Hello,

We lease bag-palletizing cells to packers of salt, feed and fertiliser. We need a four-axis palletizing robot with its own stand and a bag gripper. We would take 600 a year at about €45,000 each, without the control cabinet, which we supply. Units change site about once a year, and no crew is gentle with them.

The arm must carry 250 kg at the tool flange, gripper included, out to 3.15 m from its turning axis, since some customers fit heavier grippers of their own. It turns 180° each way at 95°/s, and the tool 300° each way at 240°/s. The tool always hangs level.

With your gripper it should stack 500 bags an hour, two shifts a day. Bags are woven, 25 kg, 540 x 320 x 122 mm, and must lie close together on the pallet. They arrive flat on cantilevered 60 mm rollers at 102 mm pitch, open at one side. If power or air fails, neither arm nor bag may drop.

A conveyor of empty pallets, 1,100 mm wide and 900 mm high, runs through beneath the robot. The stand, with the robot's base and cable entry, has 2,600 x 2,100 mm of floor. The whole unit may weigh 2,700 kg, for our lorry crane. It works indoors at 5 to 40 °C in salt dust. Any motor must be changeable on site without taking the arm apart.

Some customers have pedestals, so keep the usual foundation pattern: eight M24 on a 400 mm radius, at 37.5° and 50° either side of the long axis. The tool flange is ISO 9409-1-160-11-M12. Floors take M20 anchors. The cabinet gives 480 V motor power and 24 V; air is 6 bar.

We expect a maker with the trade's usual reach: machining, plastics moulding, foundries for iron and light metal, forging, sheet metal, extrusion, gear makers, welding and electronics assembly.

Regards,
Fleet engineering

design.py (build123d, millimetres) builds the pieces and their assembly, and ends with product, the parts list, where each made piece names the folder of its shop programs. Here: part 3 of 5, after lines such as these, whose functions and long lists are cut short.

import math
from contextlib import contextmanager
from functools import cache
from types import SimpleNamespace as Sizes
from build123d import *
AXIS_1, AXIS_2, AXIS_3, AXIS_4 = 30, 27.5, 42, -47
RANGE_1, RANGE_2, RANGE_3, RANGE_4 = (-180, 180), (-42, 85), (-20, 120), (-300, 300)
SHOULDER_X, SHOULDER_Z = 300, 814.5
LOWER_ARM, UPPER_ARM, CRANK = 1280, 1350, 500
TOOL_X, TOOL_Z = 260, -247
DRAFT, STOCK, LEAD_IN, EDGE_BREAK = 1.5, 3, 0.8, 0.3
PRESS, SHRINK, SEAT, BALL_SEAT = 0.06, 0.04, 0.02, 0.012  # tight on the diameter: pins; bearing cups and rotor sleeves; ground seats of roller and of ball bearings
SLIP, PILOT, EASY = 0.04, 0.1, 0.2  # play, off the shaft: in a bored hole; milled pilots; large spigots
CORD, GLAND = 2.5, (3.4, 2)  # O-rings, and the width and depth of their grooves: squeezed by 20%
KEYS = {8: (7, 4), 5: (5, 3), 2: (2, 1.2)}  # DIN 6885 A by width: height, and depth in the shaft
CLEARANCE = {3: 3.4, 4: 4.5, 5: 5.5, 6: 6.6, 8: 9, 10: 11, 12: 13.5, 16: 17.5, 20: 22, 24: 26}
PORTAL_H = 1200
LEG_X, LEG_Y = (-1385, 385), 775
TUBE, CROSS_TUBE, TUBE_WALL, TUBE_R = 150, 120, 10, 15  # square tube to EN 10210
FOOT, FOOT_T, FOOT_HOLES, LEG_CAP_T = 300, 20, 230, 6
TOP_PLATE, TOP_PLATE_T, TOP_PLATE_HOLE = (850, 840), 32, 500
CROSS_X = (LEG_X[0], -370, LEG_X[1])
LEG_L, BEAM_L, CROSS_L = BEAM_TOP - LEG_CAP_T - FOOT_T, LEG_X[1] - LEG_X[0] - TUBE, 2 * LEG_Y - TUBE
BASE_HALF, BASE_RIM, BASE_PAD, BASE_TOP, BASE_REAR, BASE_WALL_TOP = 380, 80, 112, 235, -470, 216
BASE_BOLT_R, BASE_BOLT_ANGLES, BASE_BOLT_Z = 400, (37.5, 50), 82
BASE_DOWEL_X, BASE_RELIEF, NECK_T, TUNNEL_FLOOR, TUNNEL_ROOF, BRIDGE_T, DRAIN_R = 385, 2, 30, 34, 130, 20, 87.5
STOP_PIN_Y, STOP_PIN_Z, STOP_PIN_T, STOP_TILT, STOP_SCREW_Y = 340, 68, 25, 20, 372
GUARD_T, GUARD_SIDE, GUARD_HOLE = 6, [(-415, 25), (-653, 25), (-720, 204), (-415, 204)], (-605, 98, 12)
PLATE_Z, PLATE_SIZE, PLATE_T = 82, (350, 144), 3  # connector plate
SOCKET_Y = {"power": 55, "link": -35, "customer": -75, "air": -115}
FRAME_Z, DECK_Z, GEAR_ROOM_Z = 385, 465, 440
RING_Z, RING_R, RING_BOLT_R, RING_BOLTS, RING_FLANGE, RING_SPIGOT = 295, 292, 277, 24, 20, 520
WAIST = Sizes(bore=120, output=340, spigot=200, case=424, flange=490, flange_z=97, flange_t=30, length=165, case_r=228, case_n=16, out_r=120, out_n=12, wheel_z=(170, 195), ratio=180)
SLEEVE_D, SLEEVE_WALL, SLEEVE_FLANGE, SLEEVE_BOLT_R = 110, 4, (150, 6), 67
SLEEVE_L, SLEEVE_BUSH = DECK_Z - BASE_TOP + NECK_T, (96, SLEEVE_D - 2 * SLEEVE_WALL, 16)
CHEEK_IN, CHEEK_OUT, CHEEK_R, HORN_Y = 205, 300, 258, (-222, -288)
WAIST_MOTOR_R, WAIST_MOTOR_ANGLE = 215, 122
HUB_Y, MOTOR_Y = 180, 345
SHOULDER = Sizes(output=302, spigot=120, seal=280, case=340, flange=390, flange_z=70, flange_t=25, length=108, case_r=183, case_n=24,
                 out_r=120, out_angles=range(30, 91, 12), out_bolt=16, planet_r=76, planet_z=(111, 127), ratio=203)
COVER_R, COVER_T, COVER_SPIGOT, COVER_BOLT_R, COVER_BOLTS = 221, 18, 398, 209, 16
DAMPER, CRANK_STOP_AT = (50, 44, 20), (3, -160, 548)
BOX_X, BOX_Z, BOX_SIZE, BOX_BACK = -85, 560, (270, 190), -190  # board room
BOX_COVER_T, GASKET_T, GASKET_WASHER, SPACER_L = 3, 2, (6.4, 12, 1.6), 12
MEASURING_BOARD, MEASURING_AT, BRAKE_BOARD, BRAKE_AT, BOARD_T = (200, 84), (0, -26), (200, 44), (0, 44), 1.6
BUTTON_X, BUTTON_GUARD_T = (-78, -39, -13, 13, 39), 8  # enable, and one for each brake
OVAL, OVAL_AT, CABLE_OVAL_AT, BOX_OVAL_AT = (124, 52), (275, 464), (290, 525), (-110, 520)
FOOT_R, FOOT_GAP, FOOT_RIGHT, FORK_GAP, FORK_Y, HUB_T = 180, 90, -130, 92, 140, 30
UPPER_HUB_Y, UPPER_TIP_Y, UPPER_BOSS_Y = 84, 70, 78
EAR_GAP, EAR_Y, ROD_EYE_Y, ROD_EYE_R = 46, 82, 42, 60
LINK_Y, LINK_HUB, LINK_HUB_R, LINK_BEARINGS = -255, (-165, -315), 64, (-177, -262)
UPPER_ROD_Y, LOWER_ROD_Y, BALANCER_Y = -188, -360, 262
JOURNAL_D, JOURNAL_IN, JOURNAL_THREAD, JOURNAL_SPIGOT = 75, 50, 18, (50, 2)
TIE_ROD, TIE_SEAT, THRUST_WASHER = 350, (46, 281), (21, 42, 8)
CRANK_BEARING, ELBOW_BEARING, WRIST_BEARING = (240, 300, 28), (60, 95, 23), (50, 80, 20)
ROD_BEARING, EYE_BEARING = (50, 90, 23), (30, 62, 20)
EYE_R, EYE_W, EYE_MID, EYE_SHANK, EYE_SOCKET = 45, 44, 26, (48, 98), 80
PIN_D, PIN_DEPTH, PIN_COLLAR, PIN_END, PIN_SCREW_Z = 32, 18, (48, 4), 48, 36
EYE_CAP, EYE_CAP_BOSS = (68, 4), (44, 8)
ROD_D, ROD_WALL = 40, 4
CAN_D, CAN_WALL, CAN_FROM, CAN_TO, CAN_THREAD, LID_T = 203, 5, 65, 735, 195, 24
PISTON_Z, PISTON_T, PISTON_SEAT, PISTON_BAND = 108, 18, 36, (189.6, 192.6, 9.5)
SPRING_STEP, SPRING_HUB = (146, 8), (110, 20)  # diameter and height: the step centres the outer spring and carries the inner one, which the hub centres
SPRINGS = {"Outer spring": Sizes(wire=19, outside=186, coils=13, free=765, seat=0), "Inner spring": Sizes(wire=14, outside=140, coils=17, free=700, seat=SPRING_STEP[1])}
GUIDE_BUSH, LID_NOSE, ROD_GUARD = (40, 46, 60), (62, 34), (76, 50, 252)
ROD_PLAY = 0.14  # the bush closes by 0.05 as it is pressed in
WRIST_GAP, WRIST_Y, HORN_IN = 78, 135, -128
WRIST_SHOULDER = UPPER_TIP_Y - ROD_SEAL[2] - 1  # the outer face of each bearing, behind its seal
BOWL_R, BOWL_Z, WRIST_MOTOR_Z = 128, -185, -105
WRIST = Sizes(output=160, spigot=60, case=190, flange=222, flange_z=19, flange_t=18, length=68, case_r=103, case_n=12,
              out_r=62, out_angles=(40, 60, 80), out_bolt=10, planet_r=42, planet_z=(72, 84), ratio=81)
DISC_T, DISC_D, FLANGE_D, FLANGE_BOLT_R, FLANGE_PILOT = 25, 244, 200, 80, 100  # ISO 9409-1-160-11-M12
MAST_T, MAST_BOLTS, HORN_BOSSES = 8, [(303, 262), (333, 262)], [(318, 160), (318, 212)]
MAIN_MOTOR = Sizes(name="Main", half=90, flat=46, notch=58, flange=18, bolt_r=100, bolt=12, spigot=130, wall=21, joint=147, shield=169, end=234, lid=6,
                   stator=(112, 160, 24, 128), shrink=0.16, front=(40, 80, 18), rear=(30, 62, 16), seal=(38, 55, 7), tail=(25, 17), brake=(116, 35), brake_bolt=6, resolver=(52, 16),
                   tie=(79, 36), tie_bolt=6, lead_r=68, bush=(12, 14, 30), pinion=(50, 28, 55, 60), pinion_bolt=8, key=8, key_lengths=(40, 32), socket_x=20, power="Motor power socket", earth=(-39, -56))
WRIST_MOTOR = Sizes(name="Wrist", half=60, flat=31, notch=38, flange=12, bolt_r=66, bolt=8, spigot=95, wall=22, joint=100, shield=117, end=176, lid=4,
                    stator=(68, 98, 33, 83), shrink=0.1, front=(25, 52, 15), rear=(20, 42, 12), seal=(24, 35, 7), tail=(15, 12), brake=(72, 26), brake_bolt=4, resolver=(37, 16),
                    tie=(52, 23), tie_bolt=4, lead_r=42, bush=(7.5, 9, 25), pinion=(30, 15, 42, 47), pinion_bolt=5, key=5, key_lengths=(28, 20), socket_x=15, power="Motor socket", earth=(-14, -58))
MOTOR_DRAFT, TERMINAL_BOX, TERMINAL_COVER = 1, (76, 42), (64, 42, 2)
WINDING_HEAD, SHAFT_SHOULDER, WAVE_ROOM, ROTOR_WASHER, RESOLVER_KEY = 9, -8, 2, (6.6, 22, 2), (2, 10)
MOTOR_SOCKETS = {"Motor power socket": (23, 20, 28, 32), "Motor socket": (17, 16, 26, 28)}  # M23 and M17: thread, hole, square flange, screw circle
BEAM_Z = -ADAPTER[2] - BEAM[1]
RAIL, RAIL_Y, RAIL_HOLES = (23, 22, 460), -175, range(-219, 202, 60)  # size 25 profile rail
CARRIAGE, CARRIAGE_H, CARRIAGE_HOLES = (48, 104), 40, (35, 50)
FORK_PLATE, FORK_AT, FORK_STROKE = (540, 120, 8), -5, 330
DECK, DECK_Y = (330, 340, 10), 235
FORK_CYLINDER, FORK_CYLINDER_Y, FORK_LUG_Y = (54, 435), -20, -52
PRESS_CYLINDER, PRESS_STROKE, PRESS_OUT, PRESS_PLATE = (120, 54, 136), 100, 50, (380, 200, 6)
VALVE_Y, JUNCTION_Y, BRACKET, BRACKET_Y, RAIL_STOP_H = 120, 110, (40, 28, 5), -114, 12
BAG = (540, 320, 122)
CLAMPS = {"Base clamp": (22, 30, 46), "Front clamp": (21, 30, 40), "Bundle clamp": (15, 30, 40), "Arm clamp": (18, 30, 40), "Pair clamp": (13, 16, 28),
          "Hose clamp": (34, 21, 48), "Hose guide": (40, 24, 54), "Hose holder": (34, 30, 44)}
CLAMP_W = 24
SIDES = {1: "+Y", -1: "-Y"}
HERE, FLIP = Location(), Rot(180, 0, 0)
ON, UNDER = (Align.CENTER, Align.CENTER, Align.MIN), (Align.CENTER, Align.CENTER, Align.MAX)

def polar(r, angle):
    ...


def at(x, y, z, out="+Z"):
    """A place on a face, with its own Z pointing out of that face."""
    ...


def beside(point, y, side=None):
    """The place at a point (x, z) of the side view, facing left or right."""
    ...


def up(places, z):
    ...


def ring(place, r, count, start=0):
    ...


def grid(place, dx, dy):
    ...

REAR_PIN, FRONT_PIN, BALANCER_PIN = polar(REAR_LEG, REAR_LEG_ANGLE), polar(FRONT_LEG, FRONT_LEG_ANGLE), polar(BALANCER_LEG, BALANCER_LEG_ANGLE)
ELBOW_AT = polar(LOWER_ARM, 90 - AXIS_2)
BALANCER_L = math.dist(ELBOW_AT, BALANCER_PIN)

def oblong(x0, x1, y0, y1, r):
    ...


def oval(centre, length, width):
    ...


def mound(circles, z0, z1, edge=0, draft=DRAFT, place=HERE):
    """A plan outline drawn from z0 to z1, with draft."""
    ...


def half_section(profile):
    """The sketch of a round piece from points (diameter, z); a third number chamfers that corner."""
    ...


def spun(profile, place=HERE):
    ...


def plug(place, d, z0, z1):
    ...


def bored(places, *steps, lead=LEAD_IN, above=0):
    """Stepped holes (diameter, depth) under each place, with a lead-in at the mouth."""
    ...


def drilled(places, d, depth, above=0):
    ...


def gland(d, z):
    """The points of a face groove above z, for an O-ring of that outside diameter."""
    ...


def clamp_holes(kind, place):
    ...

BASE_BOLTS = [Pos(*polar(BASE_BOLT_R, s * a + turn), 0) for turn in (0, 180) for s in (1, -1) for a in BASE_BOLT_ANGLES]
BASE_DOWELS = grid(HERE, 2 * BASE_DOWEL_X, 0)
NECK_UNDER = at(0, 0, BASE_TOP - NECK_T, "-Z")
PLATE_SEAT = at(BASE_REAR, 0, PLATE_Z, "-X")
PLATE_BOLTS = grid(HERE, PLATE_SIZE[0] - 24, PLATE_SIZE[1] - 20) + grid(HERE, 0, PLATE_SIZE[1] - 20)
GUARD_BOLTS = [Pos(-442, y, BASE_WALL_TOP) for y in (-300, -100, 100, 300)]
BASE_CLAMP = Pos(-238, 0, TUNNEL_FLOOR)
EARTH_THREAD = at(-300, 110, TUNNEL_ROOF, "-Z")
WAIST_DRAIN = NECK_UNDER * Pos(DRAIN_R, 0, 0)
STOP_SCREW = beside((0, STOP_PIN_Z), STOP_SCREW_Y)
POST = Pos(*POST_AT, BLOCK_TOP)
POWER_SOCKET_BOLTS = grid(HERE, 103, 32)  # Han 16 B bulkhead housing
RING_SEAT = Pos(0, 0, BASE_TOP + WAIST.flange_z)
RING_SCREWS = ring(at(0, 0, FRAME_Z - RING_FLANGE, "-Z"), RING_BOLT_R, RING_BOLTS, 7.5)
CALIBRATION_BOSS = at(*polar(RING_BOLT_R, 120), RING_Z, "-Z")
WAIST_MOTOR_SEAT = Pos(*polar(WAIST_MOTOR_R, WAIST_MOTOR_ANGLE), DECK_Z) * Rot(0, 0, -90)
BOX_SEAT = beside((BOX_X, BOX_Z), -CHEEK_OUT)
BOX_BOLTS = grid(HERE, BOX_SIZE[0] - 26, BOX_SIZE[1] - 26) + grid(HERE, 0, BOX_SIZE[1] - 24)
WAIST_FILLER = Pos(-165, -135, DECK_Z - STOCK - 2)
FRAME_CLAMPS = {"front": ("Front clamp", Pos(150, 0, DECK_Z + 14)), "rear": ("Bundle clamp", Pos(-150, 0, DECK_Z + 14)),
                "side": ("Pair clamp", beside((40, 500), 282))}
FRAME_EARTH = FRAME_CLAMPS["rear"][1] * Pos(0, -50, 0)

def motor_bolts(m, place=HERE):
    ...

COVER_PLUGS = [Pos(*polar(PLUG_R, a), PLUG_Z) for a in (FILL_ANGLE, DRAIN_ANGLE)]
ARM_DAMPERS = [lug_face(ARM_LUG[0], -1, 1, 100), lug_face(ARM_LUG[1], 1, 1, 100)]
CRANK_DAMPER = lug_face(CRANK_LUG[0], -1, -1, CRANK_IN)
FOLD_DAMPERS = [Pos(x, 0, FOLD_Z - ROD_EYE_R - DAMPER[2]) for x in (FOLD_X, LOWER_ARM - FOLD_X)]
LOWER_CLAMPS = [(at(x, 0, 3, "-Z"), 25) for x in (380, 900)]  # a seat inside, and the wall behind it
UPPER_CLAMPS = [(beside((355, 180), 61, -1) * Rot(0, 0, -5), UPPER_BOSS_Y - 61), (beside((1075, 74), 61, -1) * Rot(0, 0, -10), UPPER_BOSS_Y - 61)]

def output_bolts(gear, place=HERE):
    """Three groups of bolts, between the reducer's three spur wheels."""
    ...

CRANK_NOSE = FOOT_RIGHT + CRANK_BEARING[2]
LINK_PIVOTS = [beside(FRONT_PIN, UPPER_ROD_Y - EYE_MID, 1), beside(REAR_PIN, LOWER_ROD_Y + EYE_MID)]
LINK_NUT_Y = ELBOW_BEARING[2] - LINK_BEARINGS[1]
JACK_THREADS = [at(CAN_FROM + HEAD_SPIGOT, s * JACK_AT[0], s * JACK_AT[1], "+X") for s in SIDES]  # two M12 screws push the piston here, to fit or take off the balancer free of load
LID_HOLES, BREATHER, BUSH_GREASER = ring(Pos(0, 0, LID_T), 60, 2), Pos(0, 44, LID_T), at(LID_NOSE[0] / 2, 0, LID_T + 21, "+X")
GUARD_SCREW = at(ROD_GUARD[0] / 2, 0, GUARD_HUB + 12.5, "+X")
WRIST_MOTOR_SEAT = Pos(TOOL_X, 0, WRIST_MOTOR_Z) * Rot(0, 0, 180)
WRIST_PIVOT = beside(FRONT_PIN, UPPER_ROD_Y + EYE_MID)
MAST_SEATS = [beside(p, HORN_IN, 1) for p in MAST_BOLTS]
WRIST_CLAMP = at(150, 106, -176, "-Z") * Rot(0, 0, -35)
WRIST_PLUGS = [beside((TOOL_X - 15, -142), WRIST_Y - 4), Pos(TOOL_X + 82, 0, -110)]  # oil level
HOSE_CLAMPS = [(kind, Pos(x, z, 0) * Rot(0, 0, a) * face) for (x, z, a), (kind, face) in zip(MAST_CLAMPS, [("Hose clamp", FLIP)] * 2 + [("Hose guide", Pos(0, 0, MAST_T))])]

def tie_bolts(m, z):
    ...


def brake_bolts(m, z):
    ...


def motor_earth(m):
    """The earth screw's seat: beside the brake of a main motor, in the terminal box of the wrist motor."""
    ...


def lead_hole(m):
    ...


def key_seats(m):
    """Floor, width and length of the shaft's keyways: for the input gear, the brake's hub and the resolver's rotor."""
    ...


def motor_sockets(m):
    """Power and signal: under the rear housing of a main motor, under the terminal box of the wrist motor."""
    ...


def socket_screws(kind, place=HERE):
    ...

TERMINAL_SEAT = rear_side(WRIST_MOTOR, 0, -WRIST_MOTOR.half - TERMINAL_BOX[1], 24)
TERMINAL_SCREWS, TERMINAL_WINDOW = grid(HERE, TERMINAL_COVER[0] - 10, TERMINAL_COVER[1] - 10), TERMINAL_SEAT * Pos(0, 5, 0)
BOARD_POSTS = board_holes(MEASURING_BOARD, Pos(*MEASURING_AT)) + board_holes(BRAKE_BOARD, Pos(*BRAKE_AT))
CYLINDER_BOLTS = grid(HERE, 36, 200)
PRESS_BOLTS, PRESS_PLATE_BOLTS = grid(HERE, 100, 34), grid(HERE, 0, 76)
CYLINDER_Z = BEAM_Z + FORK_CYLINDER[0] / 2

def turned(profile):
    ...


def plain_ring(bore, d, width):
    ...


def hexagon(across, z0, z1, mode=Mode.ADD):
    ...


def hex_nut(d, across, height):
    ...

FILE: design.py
O_RINGS = {"Waist O-ring": RING_SPIGOT, "Waist case O-ring": WAIST.case + 9, "Waist output O-ring": WAIST.spigot, "Sleeve O-ring": SLEEVE_D + 7,
           "Cover O-ring": COVER_SPIGOT, "Shoulder case O-ring": SHOULDER.case + 9, "Shoulder output O-ring": SHOULDER.seal, "Wrist case O-ring": WRIST.case,
           "Main motor O-ring": MAIN_MOTOR.spigot, "Wrist motor O-ring": WRIST_MOTOR.spigot}  # outside diameters


def wave_washer(m):
    """Three waves of 0.5 strip preload the motor's bearings; drawn 0.2 higher than their room."""
    rise = WAVE_ROOM - 0.3
    wave = lambda d: Edge.make_spline([(*polar(d / 2, a), rise / 2 * (1 - math.cos(math.radians(3 * a)))) for a in range(0, 360, 15)], periodic=True)
    with BuildPart() as washer:
        add(Solid.extrude(Face.make_surface_from_curves(wave(m.rear[1] - 8), wave(m.rear[1] - 1)), (0, 0, 0.5)))
    return washer.part


def set_screw(d, length):
    with BuildPart() as screw:
        revolve(half_section([(0, -length), (d, -length, 0.6), (d, 0), (0, 0)]), Axis.Z)
        hexagon(d / 2, -0.39 * length, 0, Mode.SUBTRACT)
    return screw.part


def insert_nut(d, across, height):
    with BuildPart() as nut:
        add(hex_nut(d, across, height))
        revolve(half_section([(d, height), (0.94 * across, height), (0.94 * across, height + 0.3 * d, 0.07 * across), (d, height + 0.3 * d)]), Axis.Z)
    return nut.part


def blanking_cap():
    return turned([(0, 0), (26.3, 0), (26.3, -8), (24.3, -8), (24.3, -2), (0, -2)])


def oil_plug():
    with BuildPart() as part:
        revolve(half_section([(0, -12), (16, -12), (16, 0), (23, 0), (23, 4, 1), (0, 4)]), Axis.Z)
        hexagon(8, -3, 4, Mode.SUBTRACT)
    return part.part


def drain_coupling():
    return turned([(0, -12), (16, -12), (16, 0), (28, 0), (28, 9), (21, 9), (21, 22), (32, 22, 2), (32, 44, 3), (0, 44)])


def main_bearings(d, z0, z1):
    """The two rows of a reducer's main bearing, as ribs round its output."""
    return [p for z in (z0 + 12, z1 - 12) for p in ((d, z - 7), (d + 10, z - 2), (d + 10, z + 2), (d, z + 7))]


def reducer_case(g, start=6):
    with BuildPart() as case:
        gap, top, groove = g.output + 0.1, g.flange_z + g.flange_t, gland(g.case + 9, g.flange_z) * (g is not WRIST)
        revolve(half_section([(gap, start), (g.case - EASY, start, 1), (g.case - EASY, g.flange_z), *groove, (g.flange, g.flange_z, 1), (g.flange, top, 1), (g.case - EASY, top), (g.case - EASY, top + 12, 0.5),
                              (g.case - 14, top + 12), (g.case - 14, g.length), (gap, g.length), *main_bearings(gap, start, g.length)[::-1]]), Axis.Z)
        drilled(ring(Pos(0, 0, top), g.case_r, g.case_n, 15 * (g is WRIST)), CLEARANCE[8 if g is WRIST else 12], g.flange_t)
    return case.part


WRIST_DRAIN = at(0, 0, -6, "-Z")

def reducer_output(g):
    """The carrier, with the spur wheels of its three eccentric shafts."""
    pinion, groove = (WRIST_MOTOR.pinion[0], []) if g is WRIST else (MAIN_MOTOR.pinion[0], gland(g.seal, 0))
    with BuildPart() as carrier:
        revolve(half_section([(0, -6), (g.spigot - PILOT, -6, LEAD_IN), (g.spigot - PILOT, 0), *groove, (g.output, 0, 1),
                              *main_bearings(g.output, 6, g.length), (g.output, g.length), (pinion + 2, g.length), (pinion + 2, 8), (0, 8)]), Axis.Z)
        if g is WRIST:
            drilled([WRIST_DRAIN], 16, 14)
        for place in ring(HERE, g.planet_r, 3):
            add([plug(place, 20, g.length - 1, g.planet_z[1]), plug(place, 2 * g.planet_r - pinion - 0.4, *g.planet_z)])
        drilled(output_bolts(g, FLIP), *((g.out_bolt, 20) if g is WRIST else (CLEARANCE[g.out_bolt], g.length)))
    return carrier.part


def waist_output():
    g = WAIST
    with BuildPart() as carrier:
        revolve(half_section([(g.bore, -6), (g.spigot - PILOT, -6, LEAD_IN), (g.spigot - PILOT, 0), (g.output, 0, 1), *main_bearings(g.output, 18, g.length), (g.output, g.length), (150.1, g.length),
                              *main_bearings(150.1, 110, g.length)[::-1], (150.1, 108), (g.bore, 108)]), Axis.Z)
        drilled(ring(FLIP, g.out_r, g.out_n), 16, 34)
    return carrier.part


WAIST_STAGE = 2 * WAIST_MOTOR_R / MAIN_MOTOR.pinion[0] - 1


def centre_gear():
    d, (low, top) = WAIST_STAGE * MAIN_MOTOR.pinion[0] - 0.4, WAIST.wheel_z
    return turned([(WAIST.bore, 110), (150, 110), *main_bearings(150, 110, WAIST.length), (150, low - 3.5), (360, low - 3.5), (360, low), (d, low, 1), (d, top, 1), (d - 40, top), (d - 50, top - 12), (170, top - 12), (160, top), (WAIST.bore, top)])


def keyway(width, bore, z0, z1):
    height, sunk = KEYS[width]
    return Solid.make_box(width, bore / 2 + height - sunk + 0.3, z1 - z0, Plane((-width / 2, 0, z0)))


def input_gear(m):
    d, bore, near, far = m.pinion
    hole = CLEARANCE[m.pinion_bolt]
    with BuildPart() as gear:
        revolve(half_section([(hole, -far), (d, -far, 1), (d, SHAFT_SHOULDER, 1), (bore, SHAFT_SHOULDER, 0.5), (bore, -near), (hole, -near)]), Axis.Z)
        add(keyway(m.key, bore, -near, SHAFT_SHOULDER), mode=Mode.SUBTRACT)
    return gear.part


def stator(m):
    """The laminated core between its two winding heads. The housing is shrunk on at 180 C, and stays tight up to 125 C."""
    bore, d, z0, z1 = m.stator
    front, rear, head = z0 - WINDING_HEAD, z1 + WINDING_HEAD, d - 12
    return turned([(bore + 6, front, 3), (head, front, 2), (head, z0), (d + m.shrink, z0, 0.5), (d + m.shrink, z1), (head, z1), (head, rear, 2), (bore + 6, rear, 3),
                   (bore + 6, z1), (bore, z1), (bore, z0), (bore + 6, z0)])


def magnet_rotor(m):
    bore, _, z0, z1 = m.stator
    return turned([(m.front[0] + 8, z0), (bore - 1.6, z0), (bore - 1.6, z1), (m.front[0] + 8, z1)])


def brake_body(m):
    d, h, room = m.brake[0] - PILOT, m.brake[1], m.brake[0] - 4 * m.brake_bolt - 4
    with BuildPart() as brake:
        revolve(half_section([(m.tail[0] + 14, 0), (d, 0), (d, h), (m.resolver[0], h), (m.resolver[0], h - 3), (m.tail[0] + 14, h - 3),
                              (m.tail[0] + 14, 11.2), (room, 11.2), (room, 4.8), (m.tail[0] + 14, 4.8)]), Axis.Z)
        drilled(brake_bolts(m, h), CLEARANCE[m.brake_bolt], h)
    return brake.part


def brake_disc(m):
    """Its keyed hub is clamped between the rear bearing and the resolver's rotor."""
    bore, d, start, end = m.tail[0], m.brake[0] - 4 * m.brake_bolt - 8, m.joint + m.rear[2] - m.shield, m.brake[1]
    with BuildPart() as disc:
        revolve(half_section([(bore, start), (bore + 12, start), (bore + 12, 5), (d, 5), (d, 11), (bore + 12, 11), (bore + 12, end - 5), (bore + 4, end), (bore, end)]), Axis.Z)
        add(keyway(m.key, bore, start, end - 6), mode=Mode.SUBTRACT)
    return disc.part


def resolver_stator(m):
    d, h = m.resolver
    with BuildPart() as resolver:
        revolve(half_section([(0.6 * d, 0), (d - 6, 0), (d - 6, -2), (d - SEAT, -2), (d - SEAT, 0), (m.brake[0], 0), (m.brake[0], 3), (d, 3), (d, h), (0.6 * d, h)]), Axis.Z)
        drilled(brake_bolts(m, 3), CLEARANCE[m.brake_bolt], 3)
    return resolver.part


def resolver_rotor(m):
    with BuildPart() as rotor:
        add(plain_ring(m.tail[1], 0.6 * m.resolver[0] - 0.8, m.resolver[1] + 1))
        add(keyway(RESOLVER_KEY[0], m.tail[1], 0, m.resolver[1] + 1), mode=Mode.SUBTRACT)
    return rotor.part


def motor_socket(kind):
    d, hole, flange, _ = MOTOR_SOCKETS[kind]
    with BuildPart() as socket:
        with BuildSketch():
            RectangleRounded(flange, flange, 2)
        extrude(amount=2)
        revolve(half_section([(0, -10), (hole - EASY, -10), (hole - EASY, 1), (d, 1), (d, 14), (0, 14)]), Axis.Z)
        drilled(socket_screws(kind, FLIP), 3.2, 2)
    return socket.part


def panel_socket():
    return turned([(0, -14), (20, -14), (20, 0), (29, 0), (29, 5), (23, 5), (23, 22), (18, 22), (18, 8), (0, 8)])


def power_socket():
    with BuildPart() as socket:
        Box(113, 43, 5, align=ON)
        Box(93, 43, 28, align=ON)
        Box(82, 33, 14, align=UNDER)
        with Locations((0, 0, 12)):
            Box(84, 35, 16, align=ON, mode=Mode.SUBTRACT)
        drilled(up(POWER_SOCKET_BOLTS, 5), 4, 5)
    return socket.part


def damper():
    with BuildPart() as pad:
        add(mound(oblong(-DAMPER[0] / 2, DAMPER[0] / 2, -DAMPER[1] / 2, DAMPER[1] / 2, 7), 0, DAMPER[2], 3, draft=6))
        bored([Pos(0, 0, DAMPER[2])], (15, DAMPER[2] - 6), (9, DAMPER[2]), lead=0)
    return pad.part


def oval_grommet(shut=False, holes=()):
    """Two millimetres larger than its cored hole."""
    with BuildPart() as grommet:
        add(mound(oval((0, 0), OVAL[0] + 2, OVAL[1] + 2), 0, -12, draft=0))
        add(mound(oval((0, 0), OVAL[0] + 14, OVAL[1] + 14), 0, 6, 3))
        add(mound(oval((0, 0), OVAL[0] - 10, OVAL[1] - 10), -13, 3 if shut else 7, draft=0), mode=Mode.SUBTRACT)
        for x, d in holes:
            drilled([Pos(x, 0, 6)], d, 6)
    return grommet.part


def button_boot():
    return turned([(0, -3), (5, -3), (5, 6), (9, 6), (9, -1.5), (15, -1.5), (15, 0), (12, 0), (12, BOX_COVER_T), (17, BOX_COVER_T), (15, 8, 1.5), (0, 8)])


def cable_clamp(kind, threaded):
    """A two-shell clamp with a rubber insert, shut; its bore runs along X."""
    bore, height, pitch = CLAMPS[kind]
    top = clamp_height(kind)
    with BuildPart() as clamp:
        Box(CLAMP_W, pitch + 14, top, align=ON)
        bored([at(CLAMP_W / 2, 0, height, "+X")], (bore, CLAMP_W), lead=0)
        bored(clamp_holes(kind, FLIP), *[(CLEARANCE[6], height), (6, top)] if threaded else [(CLEARANCE[6], top)], lead=0)
    return clamp.part


def hose_holder():
    """A conduit support with two lugs in line, for one slot of a beam."""
    bore, height, pitch = CLAMPS["Hose holder"]
    with BuildPart() as holder:
        Box(CLAMP_W, bore + 8, clamp_height("Hose holder"), align=ON)
        Box(pitch + 16, 22, 5, align=ON)
        bored([at(CLAMP_W / 2, 0, height, "+X")], (bore, CLAMP_W), lead=0)
        drilled(grid(Pos(0, 0, 5), pitch, 0), CLEARANCE[6], 5)
    return holder.part


def clamp_height(kind):
    return CLAMPS[kind][1] + CLAMPS[kind][0] // 2 + 4


def slot_nut(d):
    with BuildPart() as nut:
        with BuildSketch(Plane.XZ):
            Polygon((-3.9, -1), (-3.9, -4), (-9, -4), (-9, -7), (-5.5, -11), (5.5, -11), (9, -7), (9, -4), (3.9, -4), (3.9, -1), align=None)
        extrude(amount=11, both=True)
        drilled([HERE], d, 12)
    return nut.part


def rail_section(play):
    w, h = RAIL[0] / 2 + play, RAIL[1] + play
    half = [(w, 0), (w, -8), (w - 3, -11), (w - 3, -14), (w, -17), (w, -h)]
    return Face(Wire.make_polygon([(x, 0, z) for x, z in half] + [(-x, 0, z) for x, z in half[::-1]]))


def rail():
    with BuildPart() as part:
        extrude(rail_section(0), RAIL[2] / 2, both=True)
        bored([at(0, y, -RAIL[1], "-Z") for y in RAIL_HOLES], (11, 8), (7, RAIL[1]), lead=0)
    return part.part


def rail_stop():
    """Stands in the rail's last hole, under its screw, and keeps the carriage from running off."""
    return turned([(CLEARANCE[6], -8), (10.8, -8), (10.8, 0.5), (13, 0.5), (13, RAIL_STOP_H), (CLEARANCE[6], RAIL_STOP_H)])


BRACKET_HOLES = [at(BRACKET[2], 0, -BRACKET[0] / 2, "+X"), at(BRACKET[0] / 2, 0, -BRACKET[2], "-Z")]


def corner_bracket():
    leg, width, t = BRACKET
    with BuildPart() as bracket:
        with BuildSketch(Plane.XZ):
            Polygon((0, 0), (0, -leg), (t, -leg), (leg, -t), (leg, 0), align=None)
        extrude(amount=width / 2, both=True)
        with Locations((t + leg / 2, 0, -t)):
            Box(leg, width - 8, leg, align=UNDER, mode=Mode.SUBTRACT)
        drilled(BRACKET_HOLES, CLEARANCE[6], t)
    return bracket.part


def carriage():
    with BuildPart() as block:
        with Locations((0, 0, -5)):
            Box(*CARRIAGE, CARRIAGE_H - 5, align=UNDER)
        extrude(rail_section(0.03), CARRIAGE[1], both=True, mode=Mode.SUBTRACT)
        drilled(grid(at(0, 0, -CARRIAGE_H, "-Z"), *CARRIAGE_HOLES), 6, 12)
    return block.part


def fork_cylinder():
    """Along Z from its nose; the bore ends the stroke both ways."""
    side, length = FORK_CYLINDER
    with BuildPart() as body:
        with BuildSketch():
            RectangleRounded(side, side, 6)
        extrude(amount=length)
        add(spun([(0, 0), (16.06, 0), (16.06, 45), (40, 45), (40, 75 + FORK_STROKE), (0, 75 + FORK_STROKE)]), mode=Mode.SUBTRACT)
        drilled(FORK_CYLINDER_THREADS, 6, 11)
    return body.part


FORK_CYLINDER_THREADS = [at(p.position.X, FORK_CYLINDER[0] / 2, DECK_Y + p.position.Y - FORK_CYLINDER_Y, "+Y") for p in CYLINDER_BOLTS]
FORK_ROD_END = FORK_LUG_Y + FORK_PLATE[2] - FORK_CYLINDER_Y


def fork_piston():
    z = 45 + FORK_STROKE
    return turned([(0, FORK_ROD_END - 24), (12, FORK_ROD_END - 24), (12, FORK_ROD_END), (16, FORK_ROD_END), (16, z), (39.94, z), (39.94, z + 30), (0, z + 30)])


def press_cylinder():
    w, d, h = PRESS_CYLINDER
    with BuildPart() as body:
        Box(w, d, h, align=UNDER)
        add(spun([(0, -h), (16.06, -h), (16.06, 12 - h), (32, 12 - h), (32, 27 + PRESS_STROKE - h), (0, 27 + PRESS_STROKE - h)]), mode=Mode.SUBTRACT)
        drilled(grid(HERE, 76, 0), 16.06, h)
        drilled(PRESS_BOLTS, 6, 14)
    return body.part


PRESS_Z = -PRESS_CYLINDER[2] - PRESS_OUT - 12


def press_piston():
    """It meets the bag at half its stroke."""
    w, d, h = PRESS_CYLINDER
    z = 12 - h + PRESS_STROKE - PRESS_OUT
    with BuildPart() as slide:
        with Locations((0, 0, PRESS_Z)):
            Box(w, d + 42, 10, align=ON)
            with GridLocations(76, 0, 2, 1):
                Cylinder(8, h + 10, align=ON)
        add(spun([(0, PRESS_Z), (16, PRESS_Z), (16, z), (31.94, z), (31.94, z + 15), (0, z + 15)]))
        bored(up(PRESS_PLATE_BOLTS, PRESS_Z + 10), (11, 6), (CLEARANCE[6], 10), lead=0)
    return slide.part


def side_box(size):
    """A case on the beam's side, with two lugs; Z points away from the beam."""
    with BuildPart() as case:
        Box(*size, align=ON)
        fillet(case.edges().filter_by(Axis.Z), 5)
        Box(size[0] + 44, 22, 5, align=ON)
        drilled(grid(Pos(0, 0, 5), size[0] + 24, 0), CLEARANCE[6], 5)
    return case.part


VALVE_BOX, JUNCTION_BOX = (110, 76, 62), (90, 60, 42)
EXHAUSTS = [at(-VALVE_BOX[0] / 2, s * 22, 28, "-X") for s in SIDES]


def valve_island():
    with BuildPart() as island:
        add(side_box(VALVE_BOX))
        add(spun([(0, 0), (38, 0), (38, 30, 3), (26, 30), (26, 52, 3), (0, 52)], at(-28, VALVE_BOX[1] / 2, 38, "+Y")))  # regulator
        with Locations((24, VALVE_BOX[1] / 2 + 14, 38)), GridLocations(26, 0, 2, 1):
            Box(22, 28, 30)  # coils
        drilled(EXHAUSTS, 16.7, 10)
    return island.part


def silencer():
    with BuildPart() as part:
        revolve(half_section([(0, -8), (16.7, -8), (16.7, 1), (22, 1), (18, 32, 4), (0, 32)]), Axis.Z)
        hexagon(24, 0, 6)
    return part.part


def salt_bag():
    with BuildPart() as bag:
        Box(*BAG, align=ON)
        fillet(bag.edges(), 42)
    return bag.part


BASE = Pos(0, 0, PORTAL_H) * Rot(0, 0, 180)
FRAME = BASE * Rot(0, 0, AXIS_1)
HIP = FRAME * Pos(SHOULDER_X, 0, SHOULDER_Z)
LOWER = HIP * Rot(0, AXIS_2 - 90, 0)
CRANK_ARM = HIP * Rot(0, AXIS_3, 0)
LINK = HIP * Pos(ELBOW_AT[0], 0, ELBOW_AT[1])
UPPER = LINK * Rot(0, AXIS_3, 0)
HAND = UPPER * Pos(UPPER_ARM, 0, 0) * Rot(0, -AXIS_3, 0)
TOOL = HAND * Pos(TOOL_X, 0, TOOL_Z) * Rot(0, 0, 180 + AXIS_4)
DRIVE_ROD = CRANK_ARM * Pos(-CRANK, 0, 0) * Rot(0, AXIS_2 - 90 - AXIS_3, 0)
LOWER_ROD = HIP * Pos(REAR_PIN[0], LOWER_ROD_Y, REAR_PIN[1]) * Rot(0, AXIS_2 - 90, 0)
UPPER_ROD = LINK * Pos(FRONT_PIN[0], UPPER_ROD_Y, FRONT_PIN[1]) * Rot(0, AXIS_3, 0)
BALANCER = LINK * Pos(0, BALANCER_Y, 0) * Rot(0, math.degrees(math.atan2(ELBOW_AT[1] - BALANCER_PIN[1], BALANCER_PIN[0] - ELBOW_AT[0])), 0)

PLACES, BODIES, JOINS, JOINTS, LOOPS, COUPLES, SCREWS = {}, {"base": []}, [], [], [], [], {}
TERMINALS = {}  # by axis: its motor's earth screw, power socket and signal socket


def point(place, x=0, y=0, z=0):
    return [round(v, 4) for v in (place * Pos(x, y, z)).position]


def way(place, x=0, y=0, z=1):
    return [round(v, 7) for v in ((place * Pos(x, y, z)).position - place.position).normalized()]


def fit(piece, body, *places):
    """Gives a piece further copies on a body, and returns their names."""
    known = PLACES.setdefault(piece, [])
    names = [f"{piece}-{len(known) + k + 1}" for k in range(len(places))]
    known += places
    BODIES.setdefault(body, []).extend(names)
    return names


def put(names, place=None, travel=60):
    """A step of the order: the copies come in against the Z of that place."""
    return {"put": names, "from": way(place), "travel": travel} if place else {"put": names}


def led(names, link, *moves):
    """A step that takes several straight moves, given from the place outward in that link's coordinates."""
    return {"put": names, "path": [[round(a * math.hypot(*move), 4) for a in way(link, *move)] for move in moves]}


def group(name, steps, place, travel):
    return [{"group": name, "steps": steps}, put(["@" + name], place, travel)]


def screws(d, length, body, places):
    # Screws, set screws, the tie rod and the balancer's lid go in with thread locker
    SCREWS[f"Screw M{d}x{length}"] = (d, length)
    return put(fit(f"Screw M{d}x{length}", body, *places), places[0], length + 5)


def earth_step(body, seat):
    """Its seat is left bare for the ring lug."""
    return put(fit("Earth screw", body, seat * Pos(0, 0, 1)), seat, 15)


def damper_steps(body, place):
    return [put(fit("Damper", body, place), place, 20), screws(8, 20, body, up([place], 6))]


def pin_steps(body, place, host):
    return [pressed("Pivot pin", body, place, host, 30), screws(12, 70, body, up([place], PIN_SCREW_Z))]


def join(kind, names, *others):
    JOINS.extend([a, b, kind] for a in names for b in others)
    return names


def pressed(piece, body, place, host, travel=60, toward=None):
    return put(join("press", fit(piece, body, place), host), toward or place, travel)


def bearing(name, place, shaft_body, housing_body, housing=None):
    """Both rings of a bearing; the outer one is pressed into its housing, if that is named."""
    inner, outer = fit(name + " inner", shaft_body, place), fit(name + " outer", housing_body, place)
    if housing:
        join("press", outer, housing)
    return inner + outer


def hinge(name, on, moves, place, **more):
    JOINTS.append({"name": name, "type": "hinge", "on": on, "moves": moves, "at": point(place), "axis": way(place), **more})


def across(link, x=0, z=0, y=0):
    return link * at(x, y, z, "+Y")


def travel_of(limits, pose):
    return [v - pose for v in limits]


def portal_steps():
    corners = [Pos(x, y, 0) for x in LEG_X for y in (-LEG_Y, LEG_Y)]
    feet, legs = fit("Foot plate", "base", *corners), fit("Portal leg", "base", *up(corners, FOOT_T))
    caps = fit("Leg cap", "base", *up(corners, FOOT_T + LEG_L))
    beams = fit("Portal beam", "base", *[at(LEG_X[0] + TUBE / 2, y, FOOT_T + LEG_L - TUBE / 2, "+X") for y in (-LEG_Y, LEG_Y)])
    cross = fit("Cross beam", "base", *[at(x, -CROSS_L / 2, PORTAL_H - TOP_PLATE_T - CROSS_TUBE / 2, "+Y") for x in CROSS_X])
    plate = fit("Top plate", "base", BASE)
    for k, leg in enumerate(legs):  # MAG fillet welds
        join("weld", [feet[k], caps[k], beams[k % 2], cross[k // 2 * 2]], leg)
    join("weld", beams, cross[1])
    join("weld", plate, *cross[1:])
    return [put(feet), put(legs, HERE), put(caps, HERE), put(beams, HERE, 200), put(cross[:1], HERE, 200), *group("saddle", [put(cross[1:]), put(plate, HERE)], HERE, 200)]


def motor_steps(m, axis, body, seat, gear, wheel, ratio):
    """One servo motor, built on the bench and put on its seat with its input gear."""
    rotor, n, small = f"rotor {axis}", m.name + " motor", m is WRIST_MOTOR
    z = lambda height: seat * Pos(0, 0, height)
    back, sensor = seat * FLIP, m.shield + m.brake[1]
    housing, shaft, rear = fit(n + " housing", body, seat), fit(n + " shaft", rotor, seat), fit(n + " rear", body, seat)
    front_bearing, rear_bearing = bearing(n + " front bearing", z(m.wall - m.front[2]), rotor, body), bearing(n + " rear bearing", z(m.joint), rotor, body)
    brake = fit(n + " brake", body, z(m.shield)) + fit(n + " brake disc", rotor, z(m.shield))
    resolver = fit(n + " resolver", body, z(sensor)) + fit(n + " resolver rotor", rotor, z(sensor))
    pinion, tail = fit(gear, rotor, seat), z(sensor + m.resolver[1] + 1)
    keys = [fit(name, rotor, seat * floor)[0] for name, (floor, *_) in zip((n + " key", n + " brake key", "Resolver key"), key_seats(m))]
    join("press", [front_bearing[0], rear_bearing[0], brake[1], *pinion], *shaft)
    spindle = [put(shaft), pressed(n + " magnets", rotor, seat, shaft[0], 220), put(front_bearing, back, 90), put(rear_bearing, seat, 100), put(keys, across(seat), 20)]
    steps = [put(housing), pressed(n + " stator", body, seat, housing[0], 140), *group(rotor, spindle, seat, 220),
             pressed(n + " seal", body, z(m.seal[2] - 5) * FLIP, housing[0], 70, back),  # its open side faces the gear's oil
             put(fit(n + " wave washer", body, z(m.joint + m.rear[2])), seat, 80),
             put(rear, seat, 110), pressed(n + " lead bush", body, seat * lead_hole(m), rear[0], 40),  # rear housing, lid and cover go on with flange sealant
             put(brake, seat, 90), put(resolver, seat), screws(m.brake_bolt, 35 if small else 50, body, [seat * p for p in brake_bolts(m, sensor + 3)]),
             put(fit("Rotor washer", rotor, tail), seat, 30), screws(6, 12, rotor, up([tail], ROTOR_WASHER[2])), earth_step(body, seat * motor_earth(m))]
    TERMINALS[axis] = steps[-1]["put"]
    for kind, place in motor_sockets(m):
        steps += [put(socket := fit(kind, body, seat * place), seat * place, 20), screws(3, 8, body, socket_screws(kind, seat * place * Pos(0, 0, 2)))]
        TERMINALS[axis] = TERMINALS[axis] + socket
    if small:
        cover = seat * TERMINAL_SEAT
        steps += [put(fit("Terminal cover", body, cover), cover, 20), screws(3, 8, body, [cover * p for p in up(TERMINAL_SCREWS, TERMINAL_COVER[2])])]
    steps += [put(fit(n + " lid", body, z(m.end)), seat, 20), screws(m.tie_bolt, 90 if small else 110, body, [seat * p for p in tie_bolts(m, m.end + m.lid)]),
              put(pinion, back), screws(m.pinion_bolt, 16 if small else 20, rotor, [z(-m.pinion[3]) * FLIP])]
    hinge(rotor, body, rotor, seat)
    COUPLES.append({"follows": rotor, "drive": "centre gear" if axis == 1 else f"axis {axis}", "ratio": ratio, "between": [pinion[0], wheel], "unit": True})
    return [put(fit(n + " O-ring", body, z(-8)), seat, 20), *group(f"motor {axis}", steps, seat, 90), screws(m.bolt, 25 if small else 35, body, motor_bolts(m, z(m.flange)))]


def waist_steps():
    gear, under = BASE * Pos(0, 0, BASE_TOP), BASE * NECK_UNDER
    reducer = fit("Waist reducer output", "base", gear) + fit("Waist reducer case", "frame", FRAME * Pos(0, 0, BASE_TOP)) + fit("Waist centre gear", "centre gear", gear)
    boss, pivot = FRAME * CALIBRATION_BOSS, BASE * Pos(0, STOP_PIN_Y, STOP_PIN_Z)
    unit = [put(fit("Waist ring", "frame", FRAME)), put(fit("Calibration boss", "frame", boss), boss, 20), screws(8, 35, "frame", up([boss], 18)),
            put(fit("Waist case O-ring", "frame", FRAME * RING_SEAT), HERE, 70), put(reducer, HERE, 200), screws(12, 50, "frame", ring(FRAME * RING_SEAT * Pos(0, 0, WAIST.flange_t), WAIST.case_r, WAIST.case_n)),
            put(fit("Waist O-ring", "frame", FRAME * Pos(0, 0, FRAME_Z + 6)), HERE), put(fit("Frame", "frame", FRAME), HERE, 120), screws(12, 40, "frame", [FRAME * p for p in RING_SCREWS])]
    foot = [put(fit("Base", "base", BASE)), pressed("Calibration post", "base", BASE * POST, "Base-1"),
            put(fit("Stop pin", "stop pin", pivot * Rot(0, STOP_TILT, 0) * at(0, STOP_PIN_T / 2, 0, "-Y")), HERE, 140), screws(12, 40, "base", [BASE * STOP_SCREW]),
            earth_step("base", BASE * EARTH_THREAD), put(fit("Waist output O-ring", "base", gear * Pos(0, 0, -8)), HERE, 20),
            *group("waist gear", unit, HERE, 60), screws(16, 60, "base", ring(under, WAIST.out_r, WAIST.out_n)),
            put(fit("Sleeve O-ring", "base", under * Pos(0, 0, -GLAND[1])), under, 20), put(fit("Oil plug", "base", BASE * WAIST_DRAIN), under, 20),
            put(fit("Cable sleeve", "base", under), under, 500), screws(6, 16, "base", ring(under * Pos(0, 0, SLEEVE_FLANGE[1]), SLEEVE_BOLT_R, 4, 45)),
            *[pressed("Sleeve bush", "base", mouth, "Cable sleeve-1", 30) for mouth in (under * Pos(0, 0, SLEEVE_FLANGE[1]), under * at(0, 0, -SLEEVE_L, "-Z"))]]
    dowels = join("press", [fit(name, "base", BASE * p)[0] for name, p in zip(("Base dowel", "Diamond pin"), up(BASE_DOWELS, -TOP_PLATE_T))], "Top plate-1")
    hinge("axis 1", "base", "frame", gear, range=travel_of(RANGE_1, AXIS_1))
    hinge("stop pin", "base", "stop pin", across(pivot), range=[-2 * STOP_TILT, 0])
    hinge("centre gear", "base", "centre gear", gear)
    COUPLES.append({"follows": "centre gear", "drive": "axis 1", "ratio": WAIST.ratio / WAIST_STAGE, "between": [reducer[2], reducer[1]], "unit": True})
    return [put(dowels, HERE), *group("foot", foot, HERE, 60),
            *[led(screws(24, 110, "base", [BASE * p * Pos(0, 0, BASE_BOLT_Z)])["put"], BASE, (0, 0, 145), tuple(p.position)) for p in BASE_BOLTS[:4]],
            screws(24, 110, "base", [BASE * p for p in up(BASE_BOLTS[4:], BASE_BOLT_Z)])]


def frame_steps():
    return [pressed("Sleeve seal", "frame", FRAME * at(0, 0, DECK_Z, "-Z"), "Frame-1", 30, HERE),
            put(fit("Oil plug", "frame", FRAME * WAIST_FILLER), HERE, 20), *damper_steps("frame", FRAME * Pos(CRANK_STOP_AT)), earth_step("frame", FRAME * FRAME_EARTH),
            pressed("Oval plug", "frame", FRAME * beside(OVAL_AT, CHEEK_OUT - STOCK), "Frame-1", 30),
            pressed("Oval grommet", "frame", FRAME * beside(CABLE_OVAL_AT, STOCK - CHEEK_OUT), "Frame-1", 30),
            *motor_steps(MAIN_MOTOR, 1, "frame", FRAME * WAIST_MOTOR_SEAT, "Waist input gear", "Waist centre gear-1", -WAIST_STAGE)]


def shoulder_steps():
    right = HIP * at(0, 0, 0, "-Y")
    arm = [put(fit("Lower arm", "lower arm", LOWER)), put(bearing("Crank bearing", HIP * at(0, CRANK_NOSE, 0, "-Y"), "crank", "lower arm"), right),
           put(join("press", fit("Crank", "crank", CRANK_ARM), "Crank bearing inner-1"), right)]
    for body, place in [("lower arm", LOWER * p) for p in ARM_DAMPERS + FOLD_DAMPERS] + [("crank", CRANK_ARM * CRANK_DAMPER)]:
        arm += damper_steps(body, place)
    steps = group("lower arm and crank", arm, LOWER * at(0, 0, 0, "+X"), 800)
    for axis, s, body, link in ((2, 1, "lower arm", LOWER), (3, -1, "crank", CRANK_ARM)):
        hub, fixed, cheek = link * beside((0, 0), s * HUB_Y), HIP * beside((0, 0), s * HUB_Y), HIP * beside((0, 0), s * CHEEK_OUT)
        reducer = fit("Shoulder reducer output", body, hub) + fit("Shoulder reducer case", "frame", fixed)
        fill, drain = (cheek * Rot(0, 0, 90 + 90 * s) * p for p in COVER_PLUGS)
        steps += [put(fit("Shoulder output O-ring", body, hub) + fit("Shoulder case O-ring", "frame", fixed * Pos(0, 0, SHOULDER.flange_z)), hub, 130),
                  put(reducer, hub, 160), screws(12, 45, "frame", ring(fixed * Pos(0, 0, SHOULDER.flange_z + SHOULDER.flange_t), SHOULDER.case_r, SHOULDER.case_n)),
                  screws(16, 130, body, output_bolts(SHOULDER, hub * Pos(0, 0, SHOULDER.length))),
                  put(fit("Cover O-ring", "frame", cheek * Pos(0, 0, -8)), cheek), put(fit("Gear cover", "frame", cheek * Rot(0, 0, 90 + 90 * s)), cheek), screws(10, 35, "frame", ring(cheek * Pos(0, 0, COVER_T - 2), COVER_BOLT_R, COVER_BOLTS)),
                  put(fit("Oil plug", "frame", fill) + fit("Drain coupling", "frame", drain), cheek, 20),
                  *motor_steps(MAIN_MOTOR, axis, "frame", MOTOR_SEATS[axis], "Shoulder input gear", reducer[0], s * SHOULDER.ratio)]
    # The controller keeps the drive parallelogram between 20 and 160 degrees; just beyond, the drive rod meets a damper on the lower arm.
    hinge("axis 2", "frame", "lower arm", across(HIP), range=travel_of(RANGE_2, AXIS_2), after={"axis 3": 20 - AXIS_3})
    hinge("axis 3", "frame", "crank", across(HIP), range=travel_of(RANGE_3, AXIS_3), after={"axis 2": 50 - AXIS_2})
    return steps


MOTOR_SEATS = {1: FRAME * WAIST_MOTOR_SEAT, 2: HIP * beside((0, 0), MOTOR_Y) * Rot(0, 0, 180), 3: HIP * beside((0, 0), -MOTOR_Y), 4: HAND * WRIST_MOTOR_SEAT}


def elbow_steps():
    """Journals, cones and sleeve are clamped into one shaft by the tie rod; the two ring nuts then centre it in the fork."""
    left, right = LINK * at(0, 0, 0, "+Y"), LINK * at(0, 0, 0, "-Y")
    z = lambda side, height: side * Pos(0, 0, height)
    arm = [put(fit("Upper arm", "upper arm", UPPER)), put(fit("Distance sleeve", "lower arm", left), left, 140)]
    for side in (left, right):
        arm += [put(bearing("Elbow bearing", z(side, JOURNAL_IN), "lower arm", "upper arm", "Upper arm-1"), side), pressed("Elbow seal", "upper arm", z(side, UPPER_HUB_Y) * FLIP, "Upper arm-1", 20, side)]
    join("press", ["Elbow bearing inner-1"], "Left journal-1")
    join("press", [f"Elbow bearing inner-{k}" for k in (2, 3, 4)], "Right journal-1")
    hinge("elbow", "lower arm", "upper arm", left)
    hinge("link pivot", "lower arm", "elbow link", z(left, LINK_Y))
    return [*group("upper arm", arm, LOWER * at(0, 0, 0, "+X"), 300),
            pressed("Left journal", "lower arm", left, "Lower arm-1", 150), pressed("Right journal", "lower arm", right, "Lower arm-1", 150),
            put(fit("Tie rod", "lower arm", z(right, 1 - LINK_HUB[1])), right, TIE_ROD), put(fit("Thrust washer", "lower arm", z(right, TIE_SEAT[1])), right),
            put(fit("Tie rod nut", "lower arm", z(right, TIE_SEAT[1] + THRUST_WASHER[2])), right),
            *[put(fit("Journal nut", "lower arm", z(side, FORK_Y)), side, 180) for side in (left, right)]]


def fork_pin_steps(pin, cup, body, link, x, half, seats):
    left, right = link * at(x, 0, 0, "+Y"), link * at(x, 0, 0, "-Y")
    shim = [put(fit("Wrist shim", body, right * Pos(0, 0, half - 32)), right)] if body == "wrist" else []  # peeled to preload the tapered bearings
    return [put(join("press", fit(pin, body, left), *seats), left, 2 * half), *shim, put(name := fit(cup, body, right), right, 90),
            screws(16, 45, body, up([right], half - 14)), pressed("Blanking cap", body, right * Pos(0, 0, half + 5), name[0], 20)]


def drive_rod_steps():
    rod = [put(fit("Drive rod", "drive rod", DRIVE_ROD))]
    for x, body in ((0, "crank"), (LOWER_ARM, "upper arm")):
        place = across(DRIVE_ROD, x, y=-ROD_BEARING[2] / 2)
        retainer = pressed("Bearing retainer", "drive rod", place * Pos(0, 0, ROD_BEARING[2]), "Drive rod-1")
        rod += [put(bearing("Rod bearing", place, body, "drive rod"), place, 80), retainer]
        for s, host in zip(SIDES, (retainer["put"][0], "Drive rod-1")):
            mouth = DRIVE_ROD * beside((x, 0), s * (ROD_EYE_Y - 2))
            rod.append(pressed("Rod seal", "drive rod", mouth * FLIP, host, 20, mouth))
    hinge("crank pin", "crank", "drive rod", across(DRIVE_ROD))
    LOOPS.append({"between": ["drive rod", "upper arm"], "at": point(DRIVE_ROD, LOWER_ARM), "axis": way(across(HIP))})
    return [*group("drive rod", rod, CRANK_ARM * at(0, 0, 0, "-X"), 250), *fork_pin_steps("Rod pin", "Rod cup", "crank", CRANK_ARM, -CRANK, EAR_Y, ["Crank-1", "Rod bearing inner-1"]),
            *fork_pin_steps("Rod pin", "Rod cup", "upper arm", UPPER, -CRANK, EAR_Y, ["Upper arm-1", "Rod bearing inner-2"])]

def wrist_steps():
    out, fixed = TOOL * Pos(0, 0, DISC_T), HAND * Pos(TOOL_X, 0, TOOL_Z + DISC_T)
    reducer = fit("Wrist reducer output", "tool", out) + fit("Wrist reducer case", "wrist", fixed)
    wrist = [put(fit("Wrist housing", "wrist", HAND)), *pin_steps("wrist", HAND * WRIST_PIVOT, "Wrist housing-1"),
             *[put(fit("Oil plug", "wrist", HAND * p), HAND * p, 30) for p in WRIST_PLUGS],
             put(fit("Wrist case O-ring", "wrist", HAND * Pos(TOOL_X, 0, BOWL_Z + 12)), FLIP, 20), put(reducer, FLIP, 90), screws(8, 30, "wrist", ring(fixed * at(0, 0, WRIST.flange_z, "-Z"), WRIST.case_r, WRIST.case_n, 15)),
             put(fit("Oil plug", "tool", out * WRIST_DRAIN), FLIP, 20), put(fit("Turning disc", "tool", TOOL), FLIP, 30), screws(10, 30, "tool", output_bolts(WRIST, TOOL * at(0, 0, 11, "-Z"))),
             *motor_steps(WRIST_MOTOR, 4, "wrist", MOTOR_SEATS[4], "Wrist input gear", reducer[0], WRIST.ratio)]
    steps = []
    for s in SIDES:
        place, mouth = (HAND * beside((0, 0), s * y) for y in (WRIST_SHOULDER - WRIST_BEARING[2], UPPER_TIP_Y))
        steps += [put(bearing("Wrist bearing", place, "wrist", "upper arm", "Upper arm-1"), place), pressed("Rod seal", "upper arm", mouth * FLIP, "Upper arm-1", 20, mouth)]
    hinge("wrist pivot", "upper arm", "wrist", across(HAND))
    hinge("axis 4", "wrist", "tool", out, range=travel_of(RANGE_4, AXIS_4))
    return [*steps, *group("wrist", wrist, UPPER * at(0, 0, 0, "+X"), 200), *fork_pin_steps("Wrist shaft", "Wrist cup", "wrist", HAND, 0, WRIST_Y, ["Wrist housing-1", "Wrist bearing inner-1", "Wrist bearing inner-2"])]


def eye_steps(eye, body, pin_body, middle):
    """Seal and bearing go into an eye on the bench; nut and cap follow once it is on its pin."""
    z = lambda height: middle * Pos(0, 0, height)
    rings = bearing("Eye bearing", z(-EYE_BEARING[2] / 2), pin_body, body)
    bench = [pressed("Eye seal", body, z(1 - EYE_W / 2), eye, 30, middle * FLIP), put(rings, middle)]
    return bench, [put(fit("Eye nut", pin_body, z(EYE_BEARING[2] / 2)), middle, 30), pressed("Eye cap", body, z(EYE_W / 2), eye, 30),
                   put(fit("Set screw M6x6", body, z(EYE_W / 2 + EYE_CAP_BOSS[1])), middle, 20)]


def eye_place(link, x, side, inward):
    """An eye's middle: its cap faces to that side, and its shank points along the rod."""
    return link * Plane((x, 0, 0), x_dir=(inward, 0, 0), z_dir=(0, side, 0)).location


def rod_steps(body, tube, link, length, ends, toward):
    name = fit(tube, body, link * at(EYE_SOCKET, 0, 0, "+X"))
    welding, bench, closing = [put(name)], [], []
    for (x, inward), (side, pin_body) in zip(((0, 1), (length, -1)), ends):
        middle = eye_place(link, x, side, inward)
        eye = join("weld", fit("Rod eye", body, middle), *name)  # MAG, in a jig that sets the centres
        welding.append(put(eye, middle * at(0, 0, 0, "-X"), 40))
        first, last = eye_steps(eye[0], body, pin_body, middle)
        bench, closing = bench + first, closing + [last]
    hinge(body + " pin", ends[0][1], body, across(link))
    LOOPS.append({"between": [body, ends[1][1]], "at": point(link, length), "axis": way(across(HIP))})
    return group(body, welding + bench, toward, 60), *closing


def levelling_steps():
    """The upper rod is pinned to the link on the bench; both then slide onto the journal and the wrist's pin together."""
    left, right = LINK * at(0, 0, 0, "+Y"), LINK * at(0, 0, 0, "-Y")
    z = lambda side, height: side * Pos(0, 0, height)
    upper, at_link, at_wrist = rod_steps("upper rod", "Upper rod tube", UPPER_ROD, UPPER_ARM, [(1, "elbow link"), (-1, "wrist")], left)
    lower, at_horn, at_leg = rod_steps("lower rod", "Lower rod tube", LOWER_ROD, LOWER_ARM, [(-1, "frame"), (-1, "elbow link")], right)
    link = [put(fit("Elbow link", "elbow link", LINK)),
            put(bearing("Elbow bearing", z(left, LINK_BEARINGS[0] - ELBOW_BEARING[2]), "lower arm", "elbow link", "Elbow link-1"), left),
            put(bearing("Elbow bearing", z(right, -LINK_BEARINGS[1]), "lower arm", "elbow link", "Elbow link-1"), right, 80),
            pressed("Link seal", "elbow link", z(right, -LINK_HUB[0]), "Elbow link-1", 20, left),
            *[step for p in LINK_PIVOTS for step in pin_steps("elbow link", LINK * p, "Elbow link-1")], *upper, *at_link]
    return [*group("elbow link", link, right, 170), put(fit("Link nut", "lower arm", z(right, LINK_NUT_Y)), right),
            pressed("Link cap", "elbow link", z(right, -LINK_HUB[1]), "Elbow link-1"), *at_wrist,
            *pin_steps("frame", HIP * beside(REAR_PIN, LOWER_ROD_Y + EYE_MID), "Frame-1"), *lower, *at_horn, *at_leg]


def balancer_steps():
    axis, top, low = BALANCER * at(0, 0, 0, "+X"), eye_place(BALANCER, 0, 1, 1), eye_place(BALANCER, BALANCER_L, 1, -1)
    z = lambda height: axis * Pos(0, 0, height)
    back, lid_z = axis * FLIP, CAN_TO - LID_T
    pin = pin_steps("frame", HIP * beside(BALANCER_PIN, BALANCER_Y - EYE_MID), "Frame-1")
    head, rod, lid = fit("Balancer head", "balancer", top), fit("Piston rod", "balancer rod", z(PISTON_Z + PISTON_SEAT)), fit("Balancer lid", "balancer", z(lid_z))
    eye = join("weld", fit("Rod eye", "balancer rod", low), *rod)
    can = [put(head), put(join("weld", fit("Balancer tube", "balancer", axis), *head), axis, 30), put(fit("Set screw M12x12", "balancer", *[top * p * at(0, 0, -20, "-Z") for p in JACK_THREADS]), back, 20)]
    greaser = z(lid_z) * BUSH_GREASER
    guide = [put(lid), pressed("Guide bush", "balancer", z(lid_z - SPRING_HUB[1]), lid[0], 80, back), pressed("Rod wiper", "balancer", z(CAN_TO + LID_NOSE[1]) * FLIP, lid[0], 20, axis),
             put(fit("Set screw M6x6", "balancer", greaser), greaser, 20)]
    upper, upper_closing = eye_steps(head[0], "balancer", "lower arm", top)
    lower, lower_closing = eye_steps(eye[0], "balancer rod", "frame", low)
    guard = z(BALANCER_L) * FLIP
    lock = guard * GUARD_SCREW * Pos(0, 0, (ROD_D - ROD_PLAY - ROD_GUARD[0]) / 2 + 16)
    bench = [put(rod), put(eye, axis, 40), put(fit("Rod guard", "balancer rod", guard), back, 850),
             put(fit("Set screw M8x16", "balancer rod", lock), lock, 30), *group("rod guide", guide, back, 650),
             put([fit(name, "balancer", z(PISTON_Z + PISTON_T + s.seat))[0] for name, s in SPRINGS.items()], back, 600),
             put(fit("Piston", "balancer rod", z(PISTON_Z)), back), screws(20, 50, "balancer rod", [z(PISTON_Z + 21) * FLIP]),
             put(fit("Piston band", "balancer rod", z(PISTON_Z + (PISTON_T - PISTON_BAND[2]) / 2))) | {"in_place": "wound"}, *group("balancer can", can, back, 700), *upper, *lower]
    hinge("balancer eye", "lower arm", "balancer", top)
    JOINTS.append({"name": "balancer stroke", "type": "slide", "on": "balancer", "moves": "balancer rod", "at": point(z(CAN_TO)), "axis": way(axis), "range": [-31, 243]})
    LOOPS.append({"between": ["balancer rod", "frame"], "at": point(low), "axis": way(low)})
    return [*pin, *group("balancer", bench, top, 70), *upper_closing, *lower_closing]


COVER = FRAME * BOX_SEAT * Pos(0, 0, GASKET_WASHER[2])
MEASURING = COVER * Pos(*MEASURING_AT, -SPACER_L) * Rot(0, 180, 0)
BRAKE_RELEASE = COVER * Pos(*BRAKE_AT, -SPACER_L - BOARD_T)
CABLE_ENTRY = FRAME * beside(BOX_OVAL_AT, BOX_BACK, 1)
MAST = HAND * at(0, HORN_IN + MAST_T, 0, "-Y")
ARM_CLAMPS = [("lower arm", LOWER, *c) for c in LOWER_CLAMPS] + [("upper arm", UPPER, *c) for c in UPPER_CLAMPS]


def panel_steps():
    plate = BASE * PLATE_SEAT
    face = plate * Pos(0, 0, PLATE_T)
    rounds = [face * Pos(SOCKET_Y[n], 0, 0) for n in ("link", "customer", "air")]
    power = face * Pos(SOCKET_Y["power"], 0, 0)
    panel = [put(fit("Connector plate", "base", plate)), put(fit("Power socket", "base", power) + fit("Signal socket", "base", *rounds[:2]) + fit("Air union", "base", rounds[2]), plate, 30),
             put(fit("Socket nut", "base", *up(rounds, -PLATE_T - 6)), plate * FLIP, 20), screws(4, 8, "base", [power * p * Pos(0, 0, -PLATE_T) * FLIP for p in POWER_SOCKET_BOLTS])]
    return [*group("connector plate", panel, plate, 40), screws(6, 16, "base", [face * p for p in PLATE_BOLTS])]


def clamp_steps():
    """The clamps come latched on the harness, and are screwed down as it is drawn in: in the base from below, in the arms from outside."""
    steps = [put(fit("Hose mast", "wrist", MAST), MAST * FLIP, 30), screws(8, 25, "wrist", [HAND * p for p in up(MAST_SEATS, MAST_T)]),
             led(fit("Base clamp", "base", BASE * BASE_CLAMP), BASE, (110, 0, 0), (0, 0, -160)), screws(6, 65, "base", clamp_holes("Base clamp", BASE * BASE_CLAMP * at(0, 0, -BRIDGE_T, "-Z")))]
    ways_in = [[(0, 0, -20), (-240, 0, 0), (0, 0, -40), (-100, 0, 0), (0, 0, -220)], [(0, 0, -20), (270, 0, 0), (0, 0, -160)],
               [(0, -39, 0), (-180, 0, 0), (0, 0, -200)], [(0, -39, 0), (130, 0, -22), (45, 0, 8), (0, 0, 200)]]
    for (body, link, place, wall), path in zip(ARM_CLAMPS, ways_in):
        steps += [led(fit("Arm clamp", body, link * place), link, *path), screws(6, 65 if wall > 20 else 60, body, clamp_holes("Arm clamp", link * place * at(0, 0, -wall, "-Z")))]
    for body, kind, place in [*[("frame", kind, FRAME * p) for kind, p in FRAME_CLAMPS.values()], ("wrist", "Pair clamp", HAND * WRIST_CLAMP)]:
        top = clamp_height(kind)
        fixing = [put(fit(kind, body, place), place, 20), screws(6, 5 * round(top / 5) + 10, body, clamp_holes(kind, place * Pos(0, 0, top)))]
        steps += [led(step["put"], FRAME, (0, 0, 110), (-600, 0, 0)) for step in fixing] if kind == "Front clamp" else fixing
    for kind, place in HOSE_CLAMPS:
        steps += [put(fit(kind, "wrist", MAST * place), MAST * place, 20), screws(6, 50, "wrist", clamp_holes(kind, MAST * place * at(0, 0, -MAST_T, "-Z")))]
    return steps


def cover_steps():
    posts, inward = [COVER * p for p in BOARD_POSTS], COVER * FLIP
    boards = [put(fit("Board cover", "frame", COVER)), put(fit("Button boot", "frame", *[COVER * Pos(x, BRAKE_AT[1], 0) for x in BUTTON_X]), COVER, 20),
              put(fit("Board spacer", "frame", *up(posts, -SPACER_L)), inward, 20), screws(3, 8, "frame", up(posts[:6], BOX_COVER_T)),
              put(fit("Button guard", "frame", COVER * Pos(*BRAKE_AT, BOX_COVER_T)), COVER, 20), screws(3, 16, "frame", up(posts[6:], BOX_COVER_T + BUTTON_GUARD_T)),
              put(fit("Measuring board", "frame", MEASURING) + fit("Brake board", "frame", BRAKE_RELEASE), inward, 20), screws(3, 6, "frame", [p * FLIP for p in up(posts, -SPACER_L - BOARD_T)])]
    return [*panel_steps(), put(fit("Cover gasket", "frame", FRAME * BOX_SEAT), COVER, 20), put(fit("Gasket washer", "frame", *[FRAME * BOX_SEAT * p for p in BOX_BOLTS]), COVER, 20),
            *group("boards", boards, COVER, 45), screws(6, 16, "frame", [COVER * p for p in up(BOX_BOLTS, BOX_COVER_T)]), pressed("Cable entry", "frame", CABLE_ENTRY, "Frame-1", 20),
            put(fit("Cable guard", "base", BASE), HERE, 100), screws(8, 20, "base", [BASE * p for p in up(GUARD_BOLTS, GUARD_T)])]


DECK_TOP = TOOL * Pos(0, DECK_Y, BEAM_Z)
PRESS_TOP = DECK_TOP * Pos(0, 0, -DECK[2])
FORK_NOSE = TOOL * at(0, FORK_CYLINDER_Y, CYLINDER_Z, "+Y")
